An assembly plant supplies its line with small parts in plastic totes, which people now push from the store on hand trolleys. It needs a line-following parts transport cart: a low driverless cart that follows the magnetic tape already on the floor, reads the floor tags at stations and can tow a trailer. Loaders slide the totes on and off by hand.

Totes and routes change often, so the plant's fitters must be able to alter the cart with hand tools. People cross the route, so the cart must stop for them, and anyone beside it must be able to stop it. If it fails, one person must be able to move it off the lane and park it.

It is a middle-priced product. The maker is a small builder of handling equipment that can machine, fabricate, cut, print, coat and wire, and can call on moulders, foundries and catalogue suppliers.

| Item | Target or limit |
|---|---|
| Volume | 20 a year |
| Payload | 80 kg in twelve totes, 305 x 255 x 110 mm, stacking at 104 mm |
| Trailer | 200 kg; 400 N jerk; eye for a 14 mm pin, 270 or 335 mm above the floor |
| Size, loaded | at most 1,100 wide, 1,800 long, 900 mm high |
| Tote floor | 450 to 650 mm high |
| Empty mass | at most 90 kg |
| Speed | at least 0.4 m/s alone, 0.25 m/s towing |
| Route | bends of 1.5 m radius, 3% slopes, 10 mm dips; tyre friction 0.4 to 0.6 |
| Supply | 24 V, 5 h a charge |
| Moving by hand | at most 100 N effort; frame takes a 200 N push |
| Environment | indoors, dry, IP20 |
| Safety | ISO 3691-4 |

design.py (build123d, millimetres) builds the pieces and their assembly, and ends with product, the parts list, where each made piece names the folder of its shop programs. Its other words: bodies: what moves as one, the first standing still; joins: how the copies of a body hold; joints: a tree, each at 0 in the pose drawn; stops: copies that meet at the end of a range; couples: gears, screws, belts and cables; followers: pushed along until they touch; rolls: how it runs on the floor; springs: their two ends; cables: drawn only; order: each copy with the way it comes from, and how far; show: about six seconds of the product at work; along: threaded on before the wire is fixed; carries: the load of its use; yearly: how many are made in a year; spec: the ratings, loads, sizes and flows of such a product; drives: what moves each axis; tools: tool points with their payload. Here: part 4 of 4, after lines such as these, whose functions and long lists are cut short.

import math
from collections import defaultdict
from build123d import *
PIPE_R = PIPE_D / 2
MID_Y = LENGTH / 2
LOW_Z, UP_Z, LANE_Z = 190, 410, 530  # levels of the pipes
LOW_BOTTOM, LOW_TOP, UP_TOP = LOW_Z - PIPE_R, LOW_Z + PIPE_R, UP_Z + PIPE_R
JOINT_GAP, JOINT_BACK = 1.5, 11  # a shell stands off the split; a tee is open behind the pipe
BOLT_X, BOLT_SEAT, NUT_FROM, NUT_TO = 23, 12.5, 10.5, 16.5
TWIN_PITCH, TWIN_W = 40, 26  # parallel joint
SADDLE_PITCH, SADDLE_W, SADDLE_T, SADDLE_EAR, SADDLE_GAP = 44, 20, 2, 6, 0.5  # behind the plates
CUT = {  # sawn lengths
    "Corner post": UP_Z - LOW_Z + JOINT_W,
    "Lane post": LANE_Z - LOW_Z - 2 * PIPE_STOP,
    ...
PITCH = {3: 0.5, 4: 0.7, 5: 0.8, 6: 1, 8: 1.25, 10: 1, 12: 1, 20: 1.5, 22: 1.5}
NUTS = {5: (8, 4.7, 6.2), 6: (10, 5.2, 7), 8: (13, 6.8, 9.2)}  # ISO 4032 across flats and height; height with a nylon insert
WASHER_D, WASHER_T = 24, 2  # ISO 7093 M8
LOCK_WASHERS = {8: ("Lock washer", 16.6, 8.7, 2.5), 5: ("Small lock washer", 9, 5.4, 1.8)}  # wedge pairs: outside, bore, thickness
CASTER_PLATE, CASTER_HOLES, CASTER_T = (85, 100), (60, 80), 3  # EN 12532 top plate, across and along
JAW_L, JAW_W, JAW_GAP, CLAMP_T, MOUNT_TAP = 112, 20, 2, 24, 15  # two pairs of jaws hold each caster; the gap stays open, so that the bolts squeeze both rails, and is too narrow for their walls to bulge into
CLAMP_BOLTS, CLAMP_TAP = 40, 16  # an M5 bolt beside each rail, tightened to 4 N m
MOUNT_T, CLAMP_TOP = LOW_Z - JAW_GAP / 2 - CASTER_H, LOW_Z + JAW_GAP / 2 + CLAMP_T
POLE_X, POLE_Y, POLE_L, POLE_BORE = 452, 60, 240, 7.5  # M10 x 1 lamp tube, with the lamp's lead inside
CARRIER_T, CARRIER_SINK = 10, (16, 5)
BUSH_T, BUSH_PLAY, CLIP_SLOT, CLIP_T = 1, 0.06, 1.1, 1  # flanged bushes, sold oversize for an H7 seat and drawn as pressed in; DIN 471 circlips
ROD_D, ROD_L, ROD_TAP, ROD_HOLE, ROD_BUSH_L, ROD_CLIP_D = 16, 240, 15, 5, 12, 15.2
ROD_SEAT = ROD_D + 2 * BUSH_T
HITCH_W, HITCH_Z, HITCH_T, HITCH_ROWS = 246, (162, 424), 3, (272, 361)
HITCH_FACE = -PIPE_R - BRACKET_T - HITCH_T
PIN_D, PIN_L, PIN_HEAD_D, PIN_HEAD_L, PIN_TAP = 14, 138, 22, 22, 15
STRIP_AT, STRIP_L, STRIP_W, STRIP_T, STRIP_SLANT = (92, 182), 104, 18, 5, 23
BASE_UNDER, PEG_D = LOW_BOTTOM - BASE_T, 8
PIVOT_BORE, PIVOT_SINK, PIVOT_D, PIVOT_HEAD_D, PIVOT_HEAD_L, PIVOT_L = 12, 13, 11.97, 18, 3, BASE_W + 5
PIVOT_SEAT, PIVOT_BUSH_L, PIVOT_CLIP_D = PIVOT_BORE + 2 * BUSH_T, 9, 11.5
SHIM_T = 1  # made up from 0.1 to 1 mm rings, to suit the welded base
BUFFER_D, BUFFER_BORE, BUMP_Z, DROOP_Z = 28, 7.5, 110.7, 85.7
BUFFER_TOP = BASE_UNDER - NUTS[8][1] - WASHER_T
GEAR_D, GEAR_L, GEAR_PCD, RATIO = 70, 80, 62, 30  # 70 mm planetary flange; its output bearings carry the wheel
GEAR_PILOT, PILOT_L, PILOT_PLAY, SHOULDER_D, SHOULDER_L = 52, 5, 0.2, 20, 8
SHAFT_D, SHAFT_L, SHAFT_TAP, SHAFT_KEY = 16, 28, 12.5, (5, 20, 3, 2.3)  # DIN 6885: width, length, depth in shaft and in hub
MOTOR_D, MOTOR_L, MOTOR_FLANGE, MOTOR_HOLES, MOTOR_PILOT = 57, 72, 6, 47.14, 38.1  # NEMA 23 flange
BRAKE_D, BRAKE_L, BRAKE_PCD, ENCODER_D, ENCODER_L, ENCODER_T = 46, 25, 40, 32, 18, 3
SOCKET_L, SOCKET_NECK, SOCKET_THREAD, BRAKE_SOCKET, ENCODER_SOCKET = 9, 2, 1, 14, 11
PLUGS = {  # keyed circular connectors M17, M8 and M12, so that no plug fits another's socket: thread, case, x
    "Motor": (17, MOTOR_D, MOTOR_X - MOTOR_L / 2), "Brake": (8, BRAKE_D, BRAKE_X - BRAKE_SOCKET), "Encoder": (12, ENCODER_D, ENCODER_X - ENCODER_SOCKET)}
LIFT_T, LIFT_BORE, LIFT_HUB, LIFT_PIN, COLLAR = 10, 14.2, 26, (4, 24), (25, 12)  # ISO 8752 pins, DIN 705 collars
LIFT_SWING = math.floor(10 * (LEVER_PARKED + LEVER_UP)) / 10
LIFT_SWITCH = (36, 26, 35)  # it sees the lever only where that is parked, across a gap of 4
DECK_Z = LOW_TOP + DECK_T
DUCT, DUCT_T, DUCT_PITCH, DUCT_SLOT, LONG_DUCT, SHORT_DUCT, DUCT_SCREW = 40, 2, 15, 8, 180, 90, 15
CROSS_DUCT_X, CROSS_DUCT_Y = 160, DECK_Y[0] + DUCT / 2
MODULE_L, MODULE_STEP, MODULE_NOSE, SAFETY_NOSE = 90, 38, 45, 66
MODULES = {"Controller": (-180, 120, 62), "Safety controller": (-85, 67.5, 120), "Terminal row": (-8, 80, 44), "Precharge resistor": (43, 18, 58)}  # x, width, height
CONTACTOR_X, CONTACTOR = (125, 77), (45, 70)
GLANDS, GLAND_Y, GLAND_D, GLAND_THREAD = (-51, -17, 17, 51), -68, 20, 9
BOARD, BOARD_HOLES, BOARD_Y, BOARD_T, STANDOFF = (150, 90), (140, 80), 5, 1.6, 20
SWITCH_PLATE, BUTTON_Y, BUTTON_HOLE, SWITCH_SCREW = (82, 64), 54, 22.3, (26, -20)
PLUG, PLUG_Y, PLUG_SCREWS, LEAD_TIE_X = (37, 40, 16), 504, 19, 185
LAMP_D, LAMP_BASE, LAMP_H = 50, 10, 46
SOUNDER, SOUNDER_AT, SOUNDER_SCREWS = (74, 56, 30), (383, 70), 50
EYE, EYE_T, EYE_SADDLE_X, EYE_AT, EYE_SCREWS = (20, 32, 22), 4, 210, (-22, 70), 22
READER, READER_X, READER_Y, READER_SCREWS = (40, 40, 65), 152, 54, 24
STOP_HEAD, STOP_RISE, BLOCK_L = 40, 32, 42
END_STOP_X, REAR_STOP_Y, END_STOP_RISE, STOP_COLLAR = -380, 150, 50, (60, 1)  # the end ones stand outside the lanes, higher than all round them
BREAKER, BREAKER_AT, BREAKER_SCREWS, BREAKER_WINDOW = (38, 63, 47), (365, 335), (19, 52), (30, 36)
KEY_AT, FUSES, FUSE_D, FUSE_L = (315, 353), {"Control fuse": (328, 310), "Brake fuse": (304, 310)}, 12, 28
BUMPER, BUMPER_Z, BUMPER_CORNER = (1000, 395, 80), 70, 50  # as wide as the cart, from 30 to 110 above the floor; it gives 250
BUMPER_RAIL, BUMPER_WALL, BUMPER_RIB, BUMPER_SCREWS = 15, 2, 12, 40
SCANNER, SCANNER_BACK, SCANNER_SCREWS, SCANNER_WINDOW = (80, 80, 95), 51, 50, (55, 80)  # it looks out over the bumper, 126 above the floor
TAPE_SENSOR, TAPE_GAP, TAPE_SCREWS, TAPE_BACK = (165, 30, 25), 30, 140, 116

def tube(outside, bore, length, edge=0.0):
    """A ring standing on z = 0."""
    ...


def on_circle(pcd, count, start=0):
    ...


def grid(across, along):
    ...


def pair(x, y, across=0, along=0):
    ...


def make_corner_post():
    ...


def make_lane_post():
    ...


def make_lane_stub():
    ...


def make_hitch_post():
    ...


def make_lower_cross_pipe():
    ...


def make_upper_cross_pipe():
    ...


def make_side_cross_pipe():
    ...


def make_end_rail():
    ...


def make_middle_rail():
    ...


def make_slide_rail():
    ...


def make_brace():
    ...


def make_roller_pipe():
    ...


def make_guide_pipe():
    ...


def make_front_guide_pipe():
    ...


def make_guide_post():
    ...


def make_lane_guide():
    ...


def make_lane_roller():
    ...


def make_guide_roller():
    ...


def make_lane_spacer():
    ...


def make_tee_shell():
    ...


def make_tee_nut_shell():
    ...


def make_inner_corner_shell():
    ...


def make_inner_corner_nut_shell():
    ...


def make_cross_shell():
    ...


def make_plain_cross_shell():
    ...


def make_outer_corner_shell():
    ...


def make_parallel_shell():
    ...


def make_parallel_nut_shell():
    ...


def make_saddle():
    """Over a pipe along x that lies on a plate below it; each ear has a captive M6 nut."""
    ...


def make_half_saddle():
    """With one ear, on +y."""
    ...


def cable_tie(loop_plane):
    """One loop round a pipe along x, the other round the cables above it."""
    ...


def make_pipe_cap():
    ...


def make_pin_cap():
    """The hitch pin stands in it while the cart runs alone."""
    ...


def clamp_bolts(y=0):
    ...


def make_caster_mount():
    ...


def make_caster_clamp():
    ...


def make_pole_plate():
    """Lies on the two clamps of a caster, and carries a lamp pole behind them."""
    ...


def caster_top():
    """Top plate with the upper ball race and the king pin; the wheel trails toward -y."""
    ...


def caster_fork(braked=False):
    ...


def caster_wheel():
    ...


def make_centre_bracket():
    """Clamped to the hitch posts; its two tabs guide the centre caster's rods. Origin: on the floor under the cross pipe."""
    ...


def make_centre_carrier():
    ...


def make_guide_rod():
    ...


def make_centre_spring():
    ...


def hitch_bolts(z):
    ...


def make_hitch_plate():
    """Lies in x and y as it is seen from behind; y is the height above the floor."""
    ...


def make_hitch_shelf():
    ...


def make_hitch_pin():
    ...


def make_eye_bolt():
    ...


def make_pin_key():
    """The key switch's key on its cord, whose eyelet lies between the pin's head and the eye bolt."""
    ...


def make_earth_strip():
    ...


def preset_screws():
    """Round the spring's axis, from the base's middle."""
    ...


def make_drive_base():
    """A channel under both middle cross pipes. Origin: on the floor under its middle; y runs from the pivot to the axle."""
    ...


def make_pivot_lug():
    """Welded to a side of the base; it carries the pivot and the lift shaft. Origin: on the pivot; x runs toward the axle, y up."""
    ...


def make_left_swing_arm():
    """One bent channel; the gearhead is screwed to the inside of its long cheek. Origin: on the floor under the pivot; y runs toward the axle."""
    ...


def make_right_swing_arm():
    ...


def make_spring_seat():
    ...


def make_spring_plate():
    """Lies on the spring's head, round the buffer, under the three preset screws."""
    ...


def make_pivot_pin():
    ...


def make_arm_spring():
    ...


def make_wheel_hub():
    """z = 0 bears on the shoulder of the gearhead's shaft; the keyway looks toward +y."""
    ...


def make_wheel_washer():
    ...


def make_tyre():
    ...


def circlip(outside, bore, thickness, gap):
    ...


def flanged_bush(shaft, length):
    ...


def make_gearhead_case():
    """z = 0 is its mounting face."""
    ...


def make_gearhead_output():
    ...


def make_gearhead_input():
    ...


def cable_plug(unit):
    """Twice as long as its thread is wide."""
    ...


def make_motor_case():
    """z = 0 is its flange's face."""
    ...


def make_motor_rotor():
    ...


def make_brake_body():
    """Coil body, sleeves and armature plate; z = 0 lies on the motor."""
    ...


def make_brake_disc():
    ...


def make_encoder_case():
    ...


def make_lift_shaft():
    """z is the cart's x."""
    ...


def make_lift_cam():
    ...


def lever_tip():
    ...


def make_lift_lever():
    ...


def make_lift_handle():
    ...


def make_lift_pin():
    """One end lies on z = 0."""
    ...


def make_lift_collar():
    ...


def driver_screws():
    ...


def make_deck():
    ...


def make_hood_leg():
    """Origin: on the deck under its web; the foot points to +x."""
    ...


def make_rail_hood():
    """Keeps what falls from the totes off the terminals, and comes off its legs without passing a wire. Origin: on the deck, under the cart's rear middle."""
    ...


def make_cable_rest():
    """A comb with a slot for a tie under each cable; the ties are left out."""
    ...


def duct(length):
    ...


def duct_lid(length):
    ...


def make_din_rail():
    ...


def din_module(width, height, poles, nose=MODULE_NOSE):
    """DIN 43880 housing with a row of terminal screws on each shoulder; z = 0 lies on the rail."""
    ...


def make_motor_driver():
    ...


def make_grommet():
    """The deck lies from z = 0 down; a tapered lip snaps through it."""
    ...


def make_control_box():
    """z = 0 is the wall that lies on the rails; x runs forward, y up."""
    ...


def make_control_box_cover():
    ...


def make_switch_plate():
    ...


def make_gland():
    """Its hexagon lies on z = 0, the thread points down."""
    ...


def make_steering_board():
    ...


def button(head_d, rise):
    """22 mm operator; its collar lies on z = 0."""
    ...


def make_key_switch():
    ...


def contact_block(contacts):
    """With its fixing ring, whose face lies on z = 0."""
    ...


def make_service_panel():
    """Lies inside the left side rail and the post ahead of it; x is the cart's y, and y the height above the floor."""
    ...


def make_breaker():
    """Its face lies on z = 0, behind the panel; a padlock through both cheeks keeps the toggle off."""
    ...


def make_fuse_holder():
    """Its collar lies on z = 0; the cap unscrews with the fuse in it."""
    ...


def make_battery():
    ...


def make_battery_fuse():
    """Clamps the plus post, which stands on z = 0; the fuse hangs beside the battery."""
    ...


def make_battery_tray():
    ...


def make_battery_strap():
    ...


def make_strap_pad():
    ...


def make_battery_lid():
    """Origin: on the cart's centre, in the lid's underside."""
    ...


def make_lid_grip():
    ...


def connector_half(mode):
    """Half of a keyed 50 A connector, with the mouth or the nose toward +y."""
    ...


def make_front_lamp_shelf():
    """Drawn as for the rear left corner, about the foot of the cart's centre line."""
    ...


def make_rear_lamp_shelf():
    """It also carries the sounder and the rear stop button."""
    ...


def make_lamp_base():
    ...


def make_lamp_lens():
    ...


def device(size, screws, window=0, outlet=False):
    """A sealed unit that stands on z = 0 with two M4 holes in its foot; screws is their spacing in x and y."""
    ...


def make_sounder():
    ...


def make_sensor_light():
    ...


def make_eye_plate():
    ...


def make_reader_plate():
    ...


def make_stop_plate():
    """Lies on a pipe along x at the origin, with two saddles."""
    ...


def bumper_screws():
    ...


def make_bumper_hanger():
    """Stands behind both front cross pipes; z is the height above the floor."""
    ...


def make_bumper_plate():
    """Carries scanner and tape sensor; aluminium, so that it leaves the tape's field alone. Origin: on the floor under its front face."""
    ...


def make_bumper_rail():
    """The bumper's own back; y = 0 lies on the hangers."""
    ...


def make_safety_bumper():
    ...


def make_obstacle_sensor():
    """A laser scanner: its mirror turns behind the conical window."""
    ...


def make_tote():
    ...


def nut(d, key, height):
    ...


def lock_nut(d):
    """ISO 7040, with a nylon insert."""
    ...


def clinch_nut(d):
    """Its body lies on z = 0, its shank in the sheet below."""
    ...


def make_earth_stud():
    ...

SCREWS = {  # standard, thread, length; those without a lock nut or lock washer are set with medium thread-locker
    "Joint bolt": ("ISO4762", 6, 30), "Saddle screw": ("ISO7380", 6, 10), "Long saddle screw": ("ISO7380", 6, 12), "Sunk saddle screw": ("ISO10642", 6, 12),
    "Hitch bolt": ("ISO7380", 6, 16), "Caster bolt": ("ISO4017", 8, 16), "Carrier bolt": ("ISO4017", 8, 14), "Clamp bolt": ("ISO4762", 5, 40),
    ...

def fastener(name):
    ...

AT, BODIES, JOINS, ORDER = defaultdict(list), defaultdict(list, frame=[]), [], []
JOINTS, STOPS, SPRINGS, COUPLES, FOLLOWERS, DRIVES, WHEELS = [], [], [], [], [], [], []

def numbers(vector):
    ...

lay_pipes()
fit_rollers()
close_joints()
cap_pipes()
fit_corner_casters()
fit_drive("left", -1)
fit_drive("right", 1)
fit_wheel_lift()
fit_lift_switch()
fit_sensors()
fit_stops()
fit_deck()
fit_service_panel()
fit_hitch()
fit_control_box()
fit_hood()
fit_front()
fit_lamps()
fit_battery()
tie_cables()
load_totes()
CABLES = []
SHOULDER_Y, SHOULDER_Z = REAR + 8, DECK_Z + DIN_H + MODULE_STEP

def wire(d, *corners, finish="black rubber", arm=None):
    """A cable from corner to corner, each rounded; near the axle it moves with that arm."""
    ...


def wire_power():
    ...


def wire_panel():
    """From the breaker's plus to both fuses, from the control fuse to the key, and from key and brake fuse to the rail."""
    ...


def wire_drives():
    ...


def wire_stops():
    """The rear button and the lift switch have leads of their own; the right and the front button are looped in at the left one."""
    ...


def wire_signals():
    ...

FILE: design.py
def wire_earth():
    """Static runs from the deck to a hitch bolt, and from the earth strip through a conductive cord to the floor."""
    (x, z), screw_at = hitch_bolts(HITCH_ROWS[1])[-1], driver_screws()[-1]
    wire(3, (x, -6, z), (x, CROSS_DUCT_Y, z), (*screw_at, SHOULDER_Z + 20), (*screw_at, DECK_Z + 5), finish="green rubber")
    slant = math.radians(STRIP_SLANT)
    x, z = STRIP_AT[0] + STRIP_L * math.sin(slant), STRIP_AT[1] - STRIP_L * math.cos(slant)
    wire(2, (x, HITCH_FACE, z), (x, HITCH_FACE + 8, z), (x, HITCH_FACE + 8, 1), (x, HITCH_FACE - 12, 1))


wire_power()
wire_panel()
wire_drives()
wire_stops()
wire_signals()
wire_earth()


def copies(name, piece):
    return [location * piece for location in AT[name]]


if __name__ == "__main__":
    assembly = Compound(children=[
        *copies("Lower cross pipe", make_lower_cross_pipe()),  # Lower cross pipe
        *copies("Upper cross pipe", make_upper_cross_pipe()),  # Upper cross pipe
        *copies("Corner post", make_corner_post()),  # Corner post
        *copies("Lane post", make_lane_post()),  # Lane post
        *copies("Lane stub", make_lane_stub()),  # Lane stub
        *copies("Side cross pipe", make_side_cross_pipe()),  # Side cross pipe
        *copies("End rail", make_end_rail()),  # End rail
        *copies("Middle rail", make_middle_rail()),  # Middle rail
        *copies("Brace", make_brace()),  # Brace
        *copies("Hitch post", make_hitch_post()),  # Hitch post
        *copies("Slide rail", make_slide_rail()),  # Slide rail
        *copies("Roller pipe", make_roller_pipe()),  # Roller pipe
        *copies("Guide pipe", make_guide_pipe()),  # Guide pipe
        *copies("Front guide pipe", make_front_guide_pipe()),  # Front guide pipe
        *copies("Guide post", make_guide_post()),  # Guide post
        *copies("Lane guide", make_lane_guide()),  # Lane guide
        *copies("Lane spacer", make_lane_spacer()),  # Lane spacer
        *copies("Lane roller", make_lane_roller()),  # Lane roller
        *copies("Guide roller", make_guide_roller()),  # Guide roller
        *copies("Inner corner shell", make_inner_corner_shell()),  # Inner corner shell
        *copies("Inner corner nut shell", make_inner_corner_nut_shell()),  # Inner corner nut shell
        *copies("Outer corner shell", make_outer_corner_shell()),  # Outer corner shell
        *copies("Cross shell", make_cross_shell()),  # Cross shell
        *copies("Plain cross shell", make_plain_cross_shell()),  # Plain cross shell
        *copies("Tee shell", make_tee_shell()),  # Tee shell
        *copies("Tee nut shell", make_tee_nut_shell()),  # Tee nut shell
        *copies("Parallel shell", make_parallel_shell()),  # Parallel shell
        *copies("Parallel nut shell", make_parallel_nut_shell()),  # Parallel nut shell
        *copies("Joint bolt", fastener("Joint bolt")),  # Joint bolt
        *copies("Pipe cap", make_pipe_cap()),  # Pipe cap
        *copies("Foot cap", make_pipe_cap()),  # Foot cap
        *copies("Pin cap", make_pin_cap()),  # Pin cap
        *copies("Caster mount", make_caster_mount()),  # Caster mount
        *copies("Corner caster plate", caster_top()),  # Corner caster plate
        *copies("Corner caster fork", caster_fork()),  # Corner caster fork
        *copies("Corner caster wheel", caster_wheel()),  # Corner caster wheel
        *copies("Braked caster plate", caster_top()),  # Braked caster plate
        *copies("Braked caster fork", caster_fork(braked=True)),  # Braked caster fork
        *copies("Braked caster wheel", caster_wheel()),  # Braked caster wheel
        *copies("Caster bolt", fastener("Caster bolt")),  # Caster bolt
        *copies("Caster clamp", make_caster_clamp()),  # Caster clamp
        *copies("Pole plate", make_pole_plate()),  # Pole plate
        *copies("Washer", tube(WASHER_D, 8.4, WASHER_T)),  # Washer
        *copies("Clamp bolt", fastener("Clamp bolt")),  # Clamp bolt
        *copies("Gearhead case", make_gearhead_case()),  # Gearhead case
        *copies("Gearhead output", make_gearhead_output()),  # Gearhead output
        *copies("Gearhead input", make_gearhead_input()),  # Gearhead input
        *copies("Motor case", make_motor_case()),  # Motor case
        *copies("Motor rotor", make_motor_rotor()),  # Motor rotor
        *copies("Motor screw", fastener("Motor screw")),  # Motor screw
        *copies("Brake body", make_brake_body()),  # Brake body
        *copies("Brake disc", make_brake_disc()),  # Brake disc
        *copies("Encoder magnet", tube(12, 6.05, 9)),  # Encoder magnet
        *copies("Encoder case", make_encoder_case()),  # Encoder case
        *copies("Brake screw", fastener("Brake screw")),  # Brake screw
        *copies("Motor plug", cable_plug("Motor")),  # Motor plug
        *copies("Brake plug", cable_plug("Brake")),  # Brake plug
        *copies("Encoder plug", cable_plug("Encoder")),  # Encoder plug
        *copies("Left swing arm", make_left_swing_arm()),  # Left swing arm
        *copies("Right swing arm", make_right_swing_arm()),  # Right swing arm
        *copies("Spring seat", make_spring_seat()),  # Spring seat
        *copies("Pivot bush", flanged_bush(PIVOT_BORE, PIVOT_BUSH_L)),  # Pivot bush
        *copies("Gearhead screw", fastener("Gearhead screw")),  # Gearhead screw
        *copies("Wheel hub", make_wheel_hub()),  # Wheel hub
        *copies("Tyre", make_tyre()),  # Tyre
        *copies("Wheel washer", make_wheel_washer()),  # Wheel washer
        *copies("Lock washer", tube(*LOCK_WASHERS[8][1:])),  # Lock washer
        *copies("Small lock washer", tube(*LOCK_WASHERS[5][1:])),  # Small lock washer
        *copies("Wheel bolt", fastener("Wheel bolt")),  # Wheel bolt
        *copies("Drive base", make_drive_base()),  # Drive base
        *copies("Pivot lug", make_pivot_lug()),  # Pivot lug
        *copies("Guide bolt", fastener("Guide bolt")),  # Guide bolt
        *copies("Guide nut", nut(8, *NUTS[8][:2])),  # Guide nut
        *copies("Buffer", tube(BUFFER_D, BUFFER_BORE, BUFFER_TOP - BUMP_Z)),  # Buffer
        *copies("Arm spring", make_arm_spring()),  # Arm spring
        *copies("Spring plate", make_spring_plate()),  # Spring plate
        *copies("Preset screw", fastener("Preset screw")),  # Preset screw

        *copies("Preset nut", nut(6, *NUTS[6][:2])),  # Preset nut
        *copies("Pivot pin", make_pivot_pin()),  # Pivot pin
        *copies("Shim ring", tube(18, PIVOT_BORE, SHIM_T)),  # Shim ring
        *copies("Pivot circlip", circlip(16, PIVOT_CLIP_D, CLIP_T, 3.3)),  # Pivot circlip
        *copies("Lock nut", lock_nut(8)),  # Lock nut
        *copies("Lift shaft", make_lift_shaft()),  # Lift shaft
        *copies("Lift cam", make_lift_cam()),  # Lift cam
        *copies("Lift lever", make_lift_lever()),  # Lift lever
        *copies("Lift handle", make_lift_handle()),  # Lift handle
        *copies("Lift pin", make_lift_pin()),  # Lift pin
        *copies("Lift collar", make_lift_collar()),  # Lift collar
        *copies("Lift switch", device(LIFT_SWITCH, (READER_SCREWS, 0), 0.6)),  # Lift switch
        *copies("Saddle", make_saddle()),  # Saddle
        *copies("Half saddle", make_half_saddle()),  # Half saddle
        *copies("Saddle screw", fastener("Saddle screw")),  # Saddle screw
        *copies("Long saddle screw", fastener("Long saddle screw")),  # Long saddle screw
        *copies("Deck", make_deck()),  # Deck
        *copies("Rail hood", make_rail_hood()),  # Rail hood
        *copies("Hood leg", make_hood_leg()),  # Hood leg
        *copies("Cable rest", make_cable_rest()),  # Cable rest
        *copies("Clinch nut", clinch_nut(4)),  # Clinch nut
        *copies("Grommet", make_grommet()),  # Grommet
        *copies("DIN rail", make_din_rail()),  # DIN rail
        *copies("Deck screw", fastener("Deck screw")),  # Deck screw
        *copies("Controller", din_module(*MODULES["Controller"][1:], 16)),  # Controller
        *copies("Safety controller", din_module(*MODULES["Safety controller"][1:], 12, SAFETY_NOSE)),  # Safety controller
        *copies("Terminal row", din_module(*MODULES["Terminal row"][1:], 12)),  # Terminal row
        *copies("Precharge resistor", din_module(*MODULES["Precharge resistor"][1:], 1)),  # Precharge resistor
        *copies("Contactor", din_module(*CONTACTOR, 5)),  # Contactor
        *copies("Motor driver", make_motor_driver()),  # Motor driver
        *copies("Long duct", duct(LONG_DUCT)),  # Long duct
        *copies("Short duct", duct(SHORT_DUCT)),  # Short duct
        *copies("Long duct lid", duct_lid(LONG_DUCT)),  # Long duct lid
        *copies("Short duct lid", duct_lid(SHORT_DUCT)),  # Short duct lid
        *copies("Centre bracket", make_centre_bracket()),  # Centre bracket
        *copies("Guide bush", flanged_bush(ROD_D, ROD_BUSH_L)),  # Guide bush
        *copies("Bush ring", tube(28, ROD_SEAT, 0.4)),  # Bush ring
        *copies("Sunk saddle screw", fastener("Sunk saddle screw")),  # Sunk saddle screw
        *copies("Centre carrier", make_centre_carrier()),  # Centre carrier
        *copies("Centre caster plate", caster_top()),  # Centre caster plate
        *copies("Centre caster fork", caster_fork()),  # Centre caster fork
        *copies("Centre caster wheel", caster_wheel()),  # Centre caster wheel
        *copies("Guide rod", make_guide_rod()),  # Guide rod
        *copies("Rod screw", fastener("Rod screw")),  # Rod screw
        *copies("Rod circlip", circlip(21, ROD_CLIP_D, CLIP_T, 3.3)),  # Rod circlip
        *copies("Carrier bolt", fastener("Carrier bolt")),  # Carrier bolt
        *copies("Centre spring", make_centre_spring()),  # Centre spring
        *copies("Hitch plate", make_hitch_plate()),  # Hitch plate
        *copies("Hitch shelf", make_hitch_shelf()),  # Hitch shelf
        *copies("Hitch bolt", fastener("Hitch bolt")),  # Hitch bolt
        *copies("Hitch nut", lock_nut(6)),  # Hitch nut
        *copies("Earth stud", make_earth_stud()),  # Earth stud
        *copies("Earth strip", make_earth_strip()),  # Earth strip
        *copies("Earth nut", lock_nut(5)),  # Earth nut
        *copies("Hitch pin", make_hitch_pin()),  # Hitch pin
        *copies("Eye bolt", make_eye_bolt()),  # Eye bolt
        *copies("Pin key", make_pin_key()),  # Pin key
        *copies("Eye plate", make_eye_plate()),  # Eye plate
        *copies("Lane eye", device(EYE, (0, EYE_SCREWS), 0.6)),  # Lane eye
        *copies("Lane eye light", make_sensor_light()),  # Lane eye light
        *copies("Device screw", fastener("Device screw")),  # Device screw
        *copies("Reader plate", make_reader_plate()),  # Reader plate
        *copies("Tag reader", device(READER, (READER_SCREWS, 0), 0.8)),  # Tag reader
        *copies("Control box", make_control_box()),  # Control box
        *copies("Standoff", tube(4.2, 3, STANDOFF)),  # Standoff
        *copies("Gland", make_gland()),  # Gland
        *copies("Gland nut", nut(GLAND_D, 26, 6)),  # Gland nut
        *copies("Steering board", make_steering_board()),  # Steering board
        *copies("Board screw", fastener("Board screw")),  # Board screw
        *copies("Switch plate", make_switch_plate()),  # Switch plate
        *copies("Box screw", fastener("Box screw")),  # Box screw
        *copies("Start button", button(22, 13)),  # Start button
        *copies("Contact block", contact_block(2)),  # Contact block
        *copies("Control box cover", make_control_box_cover()),  # Control box cover
        *copies("Stop plate", make_stop_plate()),  # Stop plate
        *copies("Bumper hanger", make_bumper_hanger()),  # Bumper hanger
        *copies("Hanger screw", fastener("Hanger screw")),  # Hanger screw
        *copies("Bumper plate", make_bumper_plate()),  # Bumper plate
        *copies("Tape sensor", device(TAPE_SENSOR, (TAPE_SCREWS, 0))),  # Tape sensor
        *copies("Obstacle sensor", make_obstacle_sensor()),  # Obstacle sensor
        *copies("Bumper rail", make_bumper_rail()),  # Bumper rail
        *copies("Safety bumper", make_safety_bumper()),  # Safety bumper
        *copies("Bumper screw", fastener("Bumper screw")),  # Bumper screw
        *copies("Stop button", button(STOP_HEAD, STOP_RISE)),  # Stop button
        *copies("End stop button", button(STOP_HEAD, END_STOP_RISE)),  # End stop button
        *copies("Stop collar", tube(STOP_COLLAR[0], BUTTON_HOLE, STOP_COLLAR[1])),  # Stop collar
        *copies("Service panel", make_service_panel()),  # Service panel
        *copies("Breaker", make_breaker()),  # Breaker
        *copies("Control fuse", make_fuse_holder()),  # Control fuse
        *copies("Brake fuse", make_fuse_holder()),  # Brake fuse
        *copies("Fuse nut", nut(FUSE_D, 15, 4)),  # Fuse nut
        *copies("Key switch", make_key_switch()),  # Key switch
        *copies("Key contact block", contact_block(3)),  # Key contact block
        *copies("Lamp pole", tube(10, POLE_BORE, POLE_L)),  # Lamp pole
        *copies("Pole nut", nut(10, 16, 5)),  # Pole nut
        *copies("Rear lamp shelf", make_rear_lamp_shelf()),  # Rear lamp shelf
        *copies("Front lamp shelf", make_front_lamp_shelf()),  # Front lamp shelf
        *copies("Lamp base", make_lamp_base()),  # Lamp base
        *copies("Lamp lens", make_lamp_lens()),  # Lamp lens
        *copies("Sounder", make_sounder()),  # Sounder
        *copies("Battery tray", make_battery_tray()),  # Battery tray
        *copies("Battery", make_battery()),  # Battery
        *copies("Battery fuse", make_battery_fuse()),  # Battery fuse
        *copies("Battery strap", make_battery_strap()),  # Battery strap
        *copies("Strap pad", make_strap_pad()),  # Strap pad
        *copies("Strap nut", clinch_nut(6)),  # Strap nut
        *copies("Battery lid", make_battery_lid()),  # Battery lid
        *copies("Lid grip", make_lid_grip()),  # Lid grip
        *copies("Battery socket", connector_half(Mode.SUBTRACT)),  # Battery socket
        *copies("Battery plug", connector_half(Mode.ADD)),  # Battery plug
        *copies("Socket screw", fastener("Socket screw")),  # Socket screw
        *copies("Cross tie", cable_tie(Plane.XZ)),  # Cross tie
        *copies("Cable tie", cable_tie(Plane.YZ)),  # Cable tie
        *copies("Tote", make_tote()),  # Tote
    ])


def made(name, material, finish, **more):
    return {name: {"folder": name.lower().replace(" ", "_"), "material": material, "finish": finish, **more}}


def bought(name, sold_as, material, finish, grams, **more):
    return {name: {"bought": sold_as, "material": material, "finish": finish, "grams": grams, **more}}


def thread(d, start, end, male=False, pitch=None):
    return {"male": male, "d": d, "pitch": pitch or PITCH[d], "from": list(start), "to": list(end)}


def tapped(d, points, z0, z1):
    return [thread(d, (*p, z0), (*p, z1)) for p in points]


def socket_thread(unit, z):
    d, case_d, _ = PLUGS[unit]
    return [thread(d, (0, case_d / 2 + SOCKET_L, z), (0, case_d / 2, z), True, SOCKET_THREAD)]


def plug_thread(unit):
    return [thread(PLUGS[unit][0], (0, 0, 0), (0, 0, SOCKET_L - SOCKET_NECK), pitch=SOCKET_THREAD)]


def captive_nut(angle, side=-1):
    turn = Rot(0, 0, angle)
    return [thread(6, *(numbers((turn * Pos(BOLT_X, side * y, 0)).position) for y in (NUT_FROM, NUT_TO)))]


def drive(left, right, steer, seconds):
    casters = {f"{end} {hand} swivel": sign * steer for end, sign in (("front", 1), ("rear", -1)) for hand in ("left", "right")}
    return {"move": {"left wheel": -left, "right wheel": -right, "centre swivel": -steer, **casters}, "seconds": seconds, "steady": True}


STEEL, SHEET, ALLOY, BAR = "mild steel S235", "steel DC01", "aluminium 5052-H32", "aluminium 6061-T6"
C45, STAINLESS, ACETAL = "steel C45", "stainless steel 303", "acetal (POM)"
BLUE, NAVY = "#2748a8 plastic", "#161a33 plastic"
BLACK, GREEN, WHITE, YELLOW = "black paint", "#2c3a26 paint", "#e9e6dc paint", "yellow paint"
CORNER = "ball-race swivel castor 155 high, EN 12532 plate 100 x 85, polyurethane wheel 125 x 37, 200 kg"
BRAKED = "ball-race swivel castor with brake, total lock, 155 high, EN 12532 plate 100 x 85, polyurethane wheel 125 x 37, 200 kg"
CENTRE = "ball-race swivel castor 155 high, EN 12532 plate 100 x 85, nylon wheel 125 x 37, 200 kg"
GEARHEAD = "planetary gearbox 70 mm, two stages, 30:1, 40 N m, reinforced output bearings for 1000 N radial, keyed shaft 16, clamp collar at the input, IP54"
MOTOR = "brushless motor 57 mm, 24 V 100 W, 0.32 N m at 3000 rpm, Hall sensors, rear shaft"
BRAKE = "spring-applied brake 0.5 N m, 24 V 7 W, bore 6, 46 x 25, M8 socket"
DRIVE_WHEEL = "drive wheel 150 x 40, polyurethane 92 Shore A on an aluminium centre, bore 16 H7 with keyway, 150 kg"
SAFETY_BUMPER = "safety bumper switch 1000 x 395 x 80, chambered foam on its aluminium rail, 24 V, PL d, 250 mm over-travel under 400 N"
CONNECTOR = "keyed battery connector pair, plug and socket, two poles, 50 A"
LAMP = "LED beacon lamp 24 V 2 W, amber, 50 mm, with a brass bush M10 x 1"
GLAND = "split strain relief gland, thread M20 x 1.5, body and seal in halves for leads with their plugs on: one of 4 to 6 mm or two of 4 to 5 mm"
LANE_EYE = "photoelectric sensor 24 V 0.5 W, diffuse, 300 mm, with indicator"
OPERATOR_THREAD = [thread(22, (0, 0, -13), (0, 0, -0.5), True)]
SCREW_FINISH = {"Joint bolt": "blackened steel", "Hitch bolt": "brass"}  # the hitch's are steel, yellow passivated
PIPE_COLOURS = {"Corner post": NAVY, "Lane post": NAVY, "Lane stub": NAVY, "Hitch post": NAVY, "Lower cross pipe": NAVY, "Upper cross pipe": NAVY, "Slide rail": "#b4b4b8 plastic"}

product = {
    "name": "Tape-following tote cart",
    "yearly": 20,
    "pieces": {
        **{name: made(name, STEEL, PIPE_COLOURS.get(name, BLUE))[name] for name in CUT},
        **made("Lane roller", ACETAL, "white plastic"),
        **made("Guide roller", ACETAL, "white plastic"),
        **made("Lane spacer", "PVC", BLUE),
        **made("Caster mount", BAR, BLACK, threads=tapped(5, clamp_bolts(), MOUNT_T, MOUNT_T - CLAMP_TAP) + tapped(8, pair(0, 0, across=CASTER_HOLES[0]), 0, MOUNT_TAP)),
        **made("Caster clamp", BAR, "aluminium"),
        **made("Pole plate", ALLOY, BLACK),
        **made("Centre bracket", STEEL, BLACK),
        **made("Centre carrier", STEEL, "zinc steel", threads=tapped(8, grid(*CASTER_HOLES), 0, CARRIER_T)),
        **made("Guide rod", STAINLESS, "stainless steel", threads=tapped(8, [(0, 0)], 0, ROD_TAP)),
        **made("Centre spring", "spring steel", "spring steel"),
        **made("Hitch plate", STEEL, GREEN),
        **made("Hitch shelf", STEEL, GREEN),
        **made("Hitch pin", C45, "blackened steel", threads=tapped(8, [(0, 0)], PIN_HEAD_L, PIN_HEAD_L - PIN_TAP)),
        **made("Earth strip", STEEL, "zinc steel"),
        **made("Drive base", STEEL, BLACK, threads=tapped(6, preset_screws(), LOW_BOTTOM, BASE_UNDER)),
        **made("Pivot lug", STEEL, BLACK),
        **made("Left swing arm", "steel S355MC", BLACK),
        **made("Right swing arm", "steel S355MC", BLACK),
        **made("Spring seat", STEEL, BLACK),
        **made("Spring plate", STEEL, "zinc steel"),
        **made("Pivot pin", STAINLESS, "stainless steel"),
        **made("Arm spring", "spring steel", "spring steel"),
        **made("Lift shaft", C45, "blackened steel"),
        **made("Lift cam", STEEL, "zinc steel"),
        **made("Lift lever", STEEL, "zinc steel", threads=tapped(8, [lever_tip()], 0, LIFT_T)),
        **made("Wheel washer", STEEL, "zinc steel"),
        **made("Deck", ALLOY, "#2b2b30 paint"),
        **made("Rail hood", ALLOY, "#2b2b30 paint"),
        **made("Hood leg", ALLOY, "#2b2b30 paint"),
        **made("Cable rest", ALLOY, "#2b2b30 paint"),
        **made("Control box", SHEET, WHITE),
        **made("Control box cover", SHEET, WHITE),
        **made("Switch plate", SHEET, "#241a1a paint"),
        **made("Steering board", "FR4", "green"),
        **made("Battery tray", STEEL, BLACK),
        **made("Battery strap", STEEL, BLACK),
        **made("Battery lid", ALLOY, "#2f2f94 paint"),
        **made("Lid grip", ACETAL, "white plastic"),
        **made("Rear lamp shelf", ALLOY, WHITE),
        **made("Front lamp shelf", ALLOY, "#2a1a20 paint"),
        **made("Eye plate", ALLOY, BLACK),
        **made("Reader plate", ALLOY, BLACK),
        **made("Stop plate", ALLOY, YELLOW),
        **made("Service panel", ALLOY, BLACK),
        **made("Bumper hanger", BAR, BLACK),
        **made("Bumper plate", ALLOY, BLACK),
        **bought("Tee shell", "pipe joint clamp for 28 mm pipe, tee half", "steel", BLACK, 45),
        **bought("Tee nut shell", "pipe joint clamp for 28 mm pipe, tee half with captive nut", "steel", BLACK, 47, threads=captive_nut(0)),
        **bought("Inner corner shell", "pipe joint clamp for 28 mm pipe, inner corner with captive nut", "steel", BLACK, 70, threads=captive_nut(90)),
        **bought("Inner corner nut shell", "pipe joint clamp for 28 mm pipe, inner corner with two captive nuts", "steel", BLACK, 72,
                 threads=captive_nut(0, 1) + captive_nut(90)),
        **bought("Plain cross shell", "pipe joint clamp for 28 mm pipe, cross half", "steel", BLACK, 80),
        **bought("Cross shell", "pipe joint clamp for 28 mm pipe, cross half with captive nut", "steel", BLACK, 82, threads=captive_nut(180)),
        **bought("Outer corner shell", "pipe joint clamp for 28 mm pipe, outer corner with captive nut", "steel", BLACK, 92, threads=captive_nut(270)),
        **bought("Parallel shell", "pipe joint clamp for 28 mm pipe, parallel half", "steel", BLACK, 45),
        **bought("Parallel nut shell", "pipe joint clamp for 28 mm pipe, parallel half with captive nut", "steel", BLACK, 50,
                 threads=[thread(6, (TWIN_PITCH / 2, JOINT_GAP, 0), (TWIN_PITCH / 2, NUT_TO, 0))]),
        **bought("Saddle", "saddle clamp for 28 mm pipe, two captive M6 nuts at 44", "steel", BLACK, 36,
                 threads=tapped(6, pair(0, 0, along=SADDLE_PITCH), SADDLE_GAP - PIPE_R, SADDLE_GAP - PIPE_R + SADDLE_EAR)),
        **bought("Half saddle", "one-ear saddle clamp for 28 mm pipe, captive M6 nut", "steel", BLACK, 24,
                 threads=tapped(6, [(0, SADDLE_PITCH / 2)], SADDLE_GAP - PIPE_R, SADDLE_GAP - PIPE_R + SADDLE_EAR)),
        **bought("Cable tie", "double-loop tie 4.8 wide, for cables along a pipe", "PA6", "black plastic", 2, flexible=True),
        **bought("Cross tie", "double-loop tie 4.8 wide with a swivel, for cables across a pipe", "PA6", "black plastic", 2, flexible=True),
        **bought("Pipe cap", "soft ribbed end plug for 28 x 0.7 pipe, white", "TPE", "white plastic", 4),
        **bought("Foot cap", "soft ribbed end plug for 28 x 0.7 pipe, black", "TPE", "black plastic", 4),
        **bought("Pin cap", "soft ribbed end plug for 28 x 0.7 pipe, white, with a 15 mm hole", "TPE", "white plastic", 4),
        **bought("Corner caster plate", CORNER, "steel", "zinc steel", 304),
        **bought("Corner caster fork", CORNER, "steel", "#3a342e paint", 430),
        **bought("Corner caster wheel", CORNER, "polyurethane", "#2a1c18 plastic", 358),
        **bought("Braked caster plate", BRAKED, "steel", "zinc steel", 304),
        **bought("Braked caster fork", BRAKED, "steel", "#3a342e paint", 565),
        **bought("Braked caster wheel", BRAKED, "polyurethane", "#2a1c18 plastic", 358),
        **bought("Centre caster plate", CENTRE, "steel", "zinc steel", 304),
        **bought("Centre caster fork", CENTRE, "steel", "zinc steel", 430),
        **bought("Centre caster wheel", CENTRE, "PA6", "#d9c9a3 plastic", 300),
        **bought("Eye bolt", "eye bolt DIN580 M8, 140 kg, steel C15E", "forged steel C15E", GREEN, 47, threads=[thread(8, (0, 0, -13), (0, 0, 0), True)]),
        **bought("Pivot bush", "flanged plain bush 12 x 14 x 9, flange 20, plastic", "filled pa6 with solid lubricant", "dark grey plastic", 0.8),
        **bought("Guide bush", "flanged plain bush 16 x 18 x 12, flange 24, plastic", "filled pa6 with solid lubricant", "dark grey plastic", 1.2),
        **bought("Bush ring", "toothed push-on retaining washer for 18 mm", "spring steel", "blackened spring steel", 1),
        **bought("Shim ring", "shim ring 12 x 18 x 1, steel, DIN 988", "steel", "bright steel", 1.1),
        **bought("Pivot circlip", "shaft circlip DIN 471 12 x 1, groove 11.5 x 1.1", "spring steel", "blackened spring steel", 0.5, flexible=True),
        **bought("Rod circlip", "shaft circlip DIN 471 16 x 1, groove 15.2 x 1.1", "spring steel", "blackened spring steel", 0.8, flexible=True),
        **bought("Lock washer", "wedge lock washer pair M8, 16.6 x 2.5", "hardened steel", "zinc steel", 3),
        **bought("Small lock washer", "wedge lock washer pair M5, 9 x 1.8", "hardened steel", "zinc steel", 0.6),
        **bought("Washer", "large washer ISO7093 M8, 24 x 2", "mild steel", "zinc steel", 6.2),
        **bought("Lift pin", "slotted spring pin ISO 8752 4 x 24, heavy duty, 11.24 kN", "spring steel", "oiled spring steel", 1.411),
        **bought("Lift collar", "shaft clamp collar DIN 705 A 14 with its set screw", "steel", "zinc steel", 30),
        **bought("Lift handle", "fixed cylindrical handle 20 x 70 with an M8 stud", "PA6", "black plastic", 32, threads=[thread(8, (0, 0, -LIFT_T), (0, 0, 0), True)]),
        **bought("Lift switch", "inductive safety proximity sensor 24 V 0.5 W, PL d, two outputs, on within 6 mm, moulded lead", "PBT", "black plastic", 70,
                 threads=tapped(4, pair(0, 0, across=READER_SCREWS), 0, 10)),
        **bought("Buffer", "hollow rubber buffer 28, bore 7.5, cut to length", "rubber", "black rubber", 35),
        **bought("Tyre", DRIVE_WHEEL, "polyurethane", "#4a2a1c plastic", 250),
        **bought("Wheel hub", DRIVE_WHEEL, "aluminium", "aluminium", 430),
        **bought("Gearhead case", GEARHEAD, "steel", "blackened steel", 1100,
                 threads=tapped(5, on_circle(GEAR_PCD, 4, 45), 0, -10) + tapped(4, grid(MOTOR_HOLES, MOTOR_HOLES), -GEAR_L, 10 - GEAR_L)),
        **bought("Gearhead output", GEARHEAD, "steel", "bright steel", 390, threads=tapped(5, [(0, 0)], SHOULDER_L + SHAFT_L, SHOULDER_L + SHAFT_L - SHAFT_TAP)),
        **bought("Gearhead input", GEARHEAD, "steel", "bright steel", 60),
        **bought("Motor case", MOTOR, "steel", BLACK, 650,
                 threads=tapped(3, on_circle(BRAKE_PCD, 3, 270), -MOTOR_L, 9 - MOTOR_L) + socket_thread("Motor", -MOTOR_L / 2)),
        **bought("Motor rotor", MOTOR, "steel", "bright steel", 250),
        **bought("Brake body", BRAKE, STEEL, "zinc steel", 180, threads=socket_thread("Brake", BRAKE_SOCKET)),
        **bought("Brake disc", BRAKE, "steel hub, aluminium disc with linings", "black linings", 13),
        **bought("Encoder case", "magnetic encoder 64 pulses, 5 V 0.1 W, aluminium case, M12 socket, IP54", "aluminium", "aluminium", 45,
                 threads=socket_thread("Encoder", ENCODER_SOCKET)),
        **bought("Motor plug", "keyed hybrid circular plug M17 on its cable, 3 poles of 14 A and 5 of 3 A", "zinc", "nickel", 45, threads=plug_thread("Motor")),
        **bought("Brake plug", "keyed circular plug M8, moulded on its cable, 3 poles of 3 A", "PA6", "black plastic", 5, threads=plug_thread("Brake")),
        **bought("Encoder plug", "keyed circular plug M12, A-coded, moulded on its cable, 4 poles of 4 A", "PA6", "black plastic", 12, threads=plug_thread("Encoder")),
        **bought("Encoder magnet", "ring magnet 12 x 6 x 9, diametric", "neodymium", "nickel", 6),
        **bought("Long duct", "slotted wiring duct 40 x 40, 180 long", "PVC", "#8c7f7c plastic", 42),
        **bought("Short duct", "slotted wiring duct 40 x 40, 90 long", "PVC", "#8c7f7c plastic", 21),
        **bought("Long duct lid", "clip-on lid for 40 mm duct, 180 long", "PVC", "#e4e2ee plastic", 22),
        **bought("Short duct lid", "clip-on lid for 40 mm duct, 90 long", "PVC", "#e4e2ee plastic", 11),
        **bought("DIN rail", "top-hat rail EN 60715 35 x 7.5, 400 long", "steel", "zinc steel", 133),
        **bought("Controller", "PLC 24 V 5 W, 16 inputs, 12 relay outputs of 2 A, DIN rail clip", "PC", "dark grey plastic", 330),
        **bought("Safety controller", "configurable safety controller 24 V 5 W, PL e, 67.5 x 120 deep: 16 inputs, 4 safe outputs of 2 A, 8 signal outputs, "
                 "speed monitor for two axes with 5 V for their encoders, DIN rail clip", "PC", "#3a3a3e plastic", 420),
        **bought("Terminal row", "terminal block row, 12 ways 32 A, with a varistor, DIN rail clip", "PA6", "dark grey plastic", 130),
        **bought("Precharge resistor", "precharge resistor 22 ohm 30 W in a housing, DIN rail clip", "aluminium", BLACK, 70),
        **bought("Contactor", "contactor 25 A DC with a mirror contact to IEC 60947-4-1, coil 24 V 3 W with suppressor, DIN rail clip", "PA6", "black plastic", 280),
        **bought("Breaker", "panel circuit breaker and isolator switch 20 A DC, two poles, padlockable toggle, shrouded terminals", "PA6", "black plastic", 200,
                 threads=tapped(3, grid(*BREAKER_SCREWS), 0, -8)),
        **bought("Control fuse", "panel fuse holder with screw cap and a 5 x 20 fuse, 3 A", "PA6", "black plastic", 6, threads=[thread(FUSE_D, (0, 0, -12), (0, 0, 0), True)]),
        **bought("Brake fuse", "panel fuse holder with screw cap and a 5 x 20 fuse, 1 A", "PA6", "black plastic", 6, threads=[thread(FUSE_D, (0, 0, -12), (0, 0, 0), True)]),
        **bought("Fuse nut", "panel nut M12 x 1", "PA6", "black plastic", 0.5, threads=tapped(FUSE_D, [(0, 0)], 0, 4)),
        **bought("Motor driver", "brushless motor driver 24 V 10 A, 15 A peak", "aluminium", BLACK, 250),
        **bought("Grommet", "push-in rubber grommet for a 20 mm hole, bore 15, 3 mm panel", "rubber", "black rubber", 2.2),
        **bought("Gland", GLAND, "PA6", "black plastic", 13, threads=[thread(GLAND_D, (0, 0, -GLAND_THREAD), (0, 0, 0), True)]),
        **bought("Gland nut", "locknut for an M20 x 1.5 gland", "PA6", "black plastic", 2, threads=tapped(GLAND_D, [(0, 0)], 0, 6)),
        **bought("Start button", "industrial push button 22 mm, momentary, flush", "PA6", "dark grey plastic", 15, threads=OPERATOR_THREAD),
        **bought("Stop button", "emergency stop button 22 mm, low 40 mm head, twist release", "PA6", "red plastic", 28, threads=OPERATOR_THREAD),
        **bought("End stop button", "emergency stop button 22 mm, 40 mm head, 50 high, twist release", "PA6", "#8c1c1c plastic", 40, threads=OPERATOR_THREAD),
        **bought("Stop collar", "yellow backing disc 60 for a 22 mm operator", "PC", "yellow plastic", 3),
        **bought("Key switch", "panel key switch 22 mm, 3 positions (off, towing, alone), maintained, key free in off and towing only", "PA6", "black plastic", 30,
                 threads=OPERATOR_THREAD),
        **bought("Pin key", "key of the panel key switch, on a steel cord 200 long with an M8 eyelet", "steel", "bright steel", 15),
        **bought("Contact block", "switch contact block with fixing ring 22 mm, two contacts, 24 V 3 A", "PA6", "dark grey plastic", 32,
                 threads=[thread(22, (0, 0, 0), (0, 0, -11))]),
        **bought("Key contact block", "switch contact block with fixing ring 22 mm, three contacts, 24 V 3 A", "PA6", "dark grey plastic", 42,
                 threads=[thread(22, (0, 0, 0), (0, 0, -11))]),
        **bought("Battery", "LiFePO4 battery 24 V 20 Ah 512 Wh with BMS protection and thermistor, covered posts", "ABS", "#3a1a1a plastic", 6500),
        **bought("Battery fuse", "battery post clamp with a 30 A 58 V fuse, under an insulating cover", "PA6", "black plastic", 45),
        **bought("Strap pad", "self-adhesive sponge rubber strip 25 x 4.5", "foam", "black rubber", 4),
        **bought("Battery socket", CONNECTOR, "PC", "white plastic", 35, threads=tapped(3, pair(0, 0, across=PLUG_SCREWS), 0, 8)),
        **bought("Battery plug", CONNECTOR, "PC", "white plastic", 35),
        **bought("Lamp base", LAMP, "ABS", "black plastic", 30, threads=tapped(10, [(0, 0)], 0, LAMP_BASE)),
        **bought("Lamp lens", LAMP, "PC", "#ffa51e plastic", 25),
        **bought("Sounder", "melody sounder 24 V 2 W", "ABS", "#2a2022 plastic", 110, threads=tapped(4, pair(0, 0, across=SOUNDER_SCREWS), 0, 10)),
        **bought("Lane eye", LANE_EYE, "PBT", "#8c8468 plastic", 20, threads=tapped(4, pair(0, 0, along=EYE_SCREWS), 0, 10)),
        **bought("Lane eye light", LANE_EYE, "PC", "#6ee63c plastic", 0.3),
        **bought("Tag reader", "UHF RFID tag reader 24 V 2 W, 40 x 40, range 300 mm", "PBT", "#b8bcbc plastic", 150,
                 threads=tapped(4, pair(0, 0, across=READER_SCREWS), 0, 10)),
        **bought("Tape sensor", "magnetic guide sensor 165 x 30 x 25, 24 V 1 W, IP64", "ABS", "black plastic", 200,
                 threads=tapped(4, pair(0, 0, across=TAPE_SCREWS), 0, 10)),
        **bought("Obstacle sensor", "safety laser scanner sensor 24 V 6 W, PL d, eight switched sets of a protective field to 3 m and a warning field, 80 ms",
                 "PC", "black plastic", 500,
                 threads=tapped(4, pair(0, 0, across=SCANNER_SCREWS), 0, 10)),
        **bought("Safety bumper", SAFETY_BUMPER, "foam", "#e8b820 rubber", 2000),
        **bought("Bumper rail", SAFETY_BUMPER, "aluminium", BLACK, 1400,
                 threads=[thread(6, (x, 0, z - BUMPER_Z), (x, BUMPER_RAIL - BUMPER_WALL, z - BUMPER_Z)) for x, z in bumper_screws()]),
        **bought("Lamp pole", "threaded lamp tube M10x1 x 240, zinc plated steel", "zinc steel", "brass", 46,  # yellow passivated
                 threads=[thread(10, (0, 0, 0), (0, 0, POLE_L), True)]),
        **bought("Tote", "stacking tote 305 x 255 x 110", "PP", "#7f9670 plastic", 480, prop=True),
        **{name: {"bought": f"{standard} M{d}x{length}", "finish": SCREW_FINISH.get(name, "zinc steel")}
           for name, (standard, d, length) in SCREWS.items()},
        "Guide nut": {"bought": "ISO4032 M8"},
        "Preset nut": {"bought": "ISO4032 M6"},
        "Lock nut": {"bought": "ISO7040 M8"},
        "Hitch nut": {"bought": "ISO7040 M6"},
        "Earth nut": {"bought": "ISO7040 M5"},
        "Earth stud": {"bought": "STUD M5x15"},
        "Clinch nut": {"bought": "CLINCH M4"},
        "Strap nut": {"bought": "CLINCH M6"},
        "Pole nut": {"bought": "ISO4035 M10x1"},
        "Standoff": {"bought": f"STANDOFF M3x{STANDOFF}"},
    },
    "bodies": BODIES,
    "joins": JOINS,
    "joints": JOINTS,
    "stops": STOPS,
    "springs": SPRINGS,
    "couples": COUPLES,
    "followers": FOLLOWERS,
    "drives": DRIVES,
    "rolls": {"along": [0, 1, 0], "wheels": WHEELS, "driven_by": "right wheel"},  # both middle wheels drive, and steer by their difference
    "tools": [{"on": "Slide rail-2", "at": [0, MID_Y, LANE_Z + PIPE_R], "payload_kg": 80}],
    "carries": [{"on": [f"Slide rail-{k}" for k in (1, 2, 3, 4)], "newtons": 785}],
    "cables": CABLES,
    "order": ORDER,
    "show": [{"light": True, "seconds": 0.5}, drive(240, 240, 0, 1.3), drive(360, 440, 20, 1), drive(600, 520, -20, 1.2), drive(720, 720, 0, 1.2),
             {"move": {"hitch pin": 100}, "seconds": 0.5}, {"move": {"hitch pin": 0}, "seconds": 0.5},
             {"move": {"wheel lift": LIFT_SWING}, "seconds": 0.8}],
    "spec": {"grams": 79000, "volts": 24, "watts": 70, "run_hours": 5, "ip": 20,
             "loads": [{"on": "Hitch shelf-2", "newtons": 400, "way": [0, -1, 0]}]},  # a trailer's jerk at a start
}
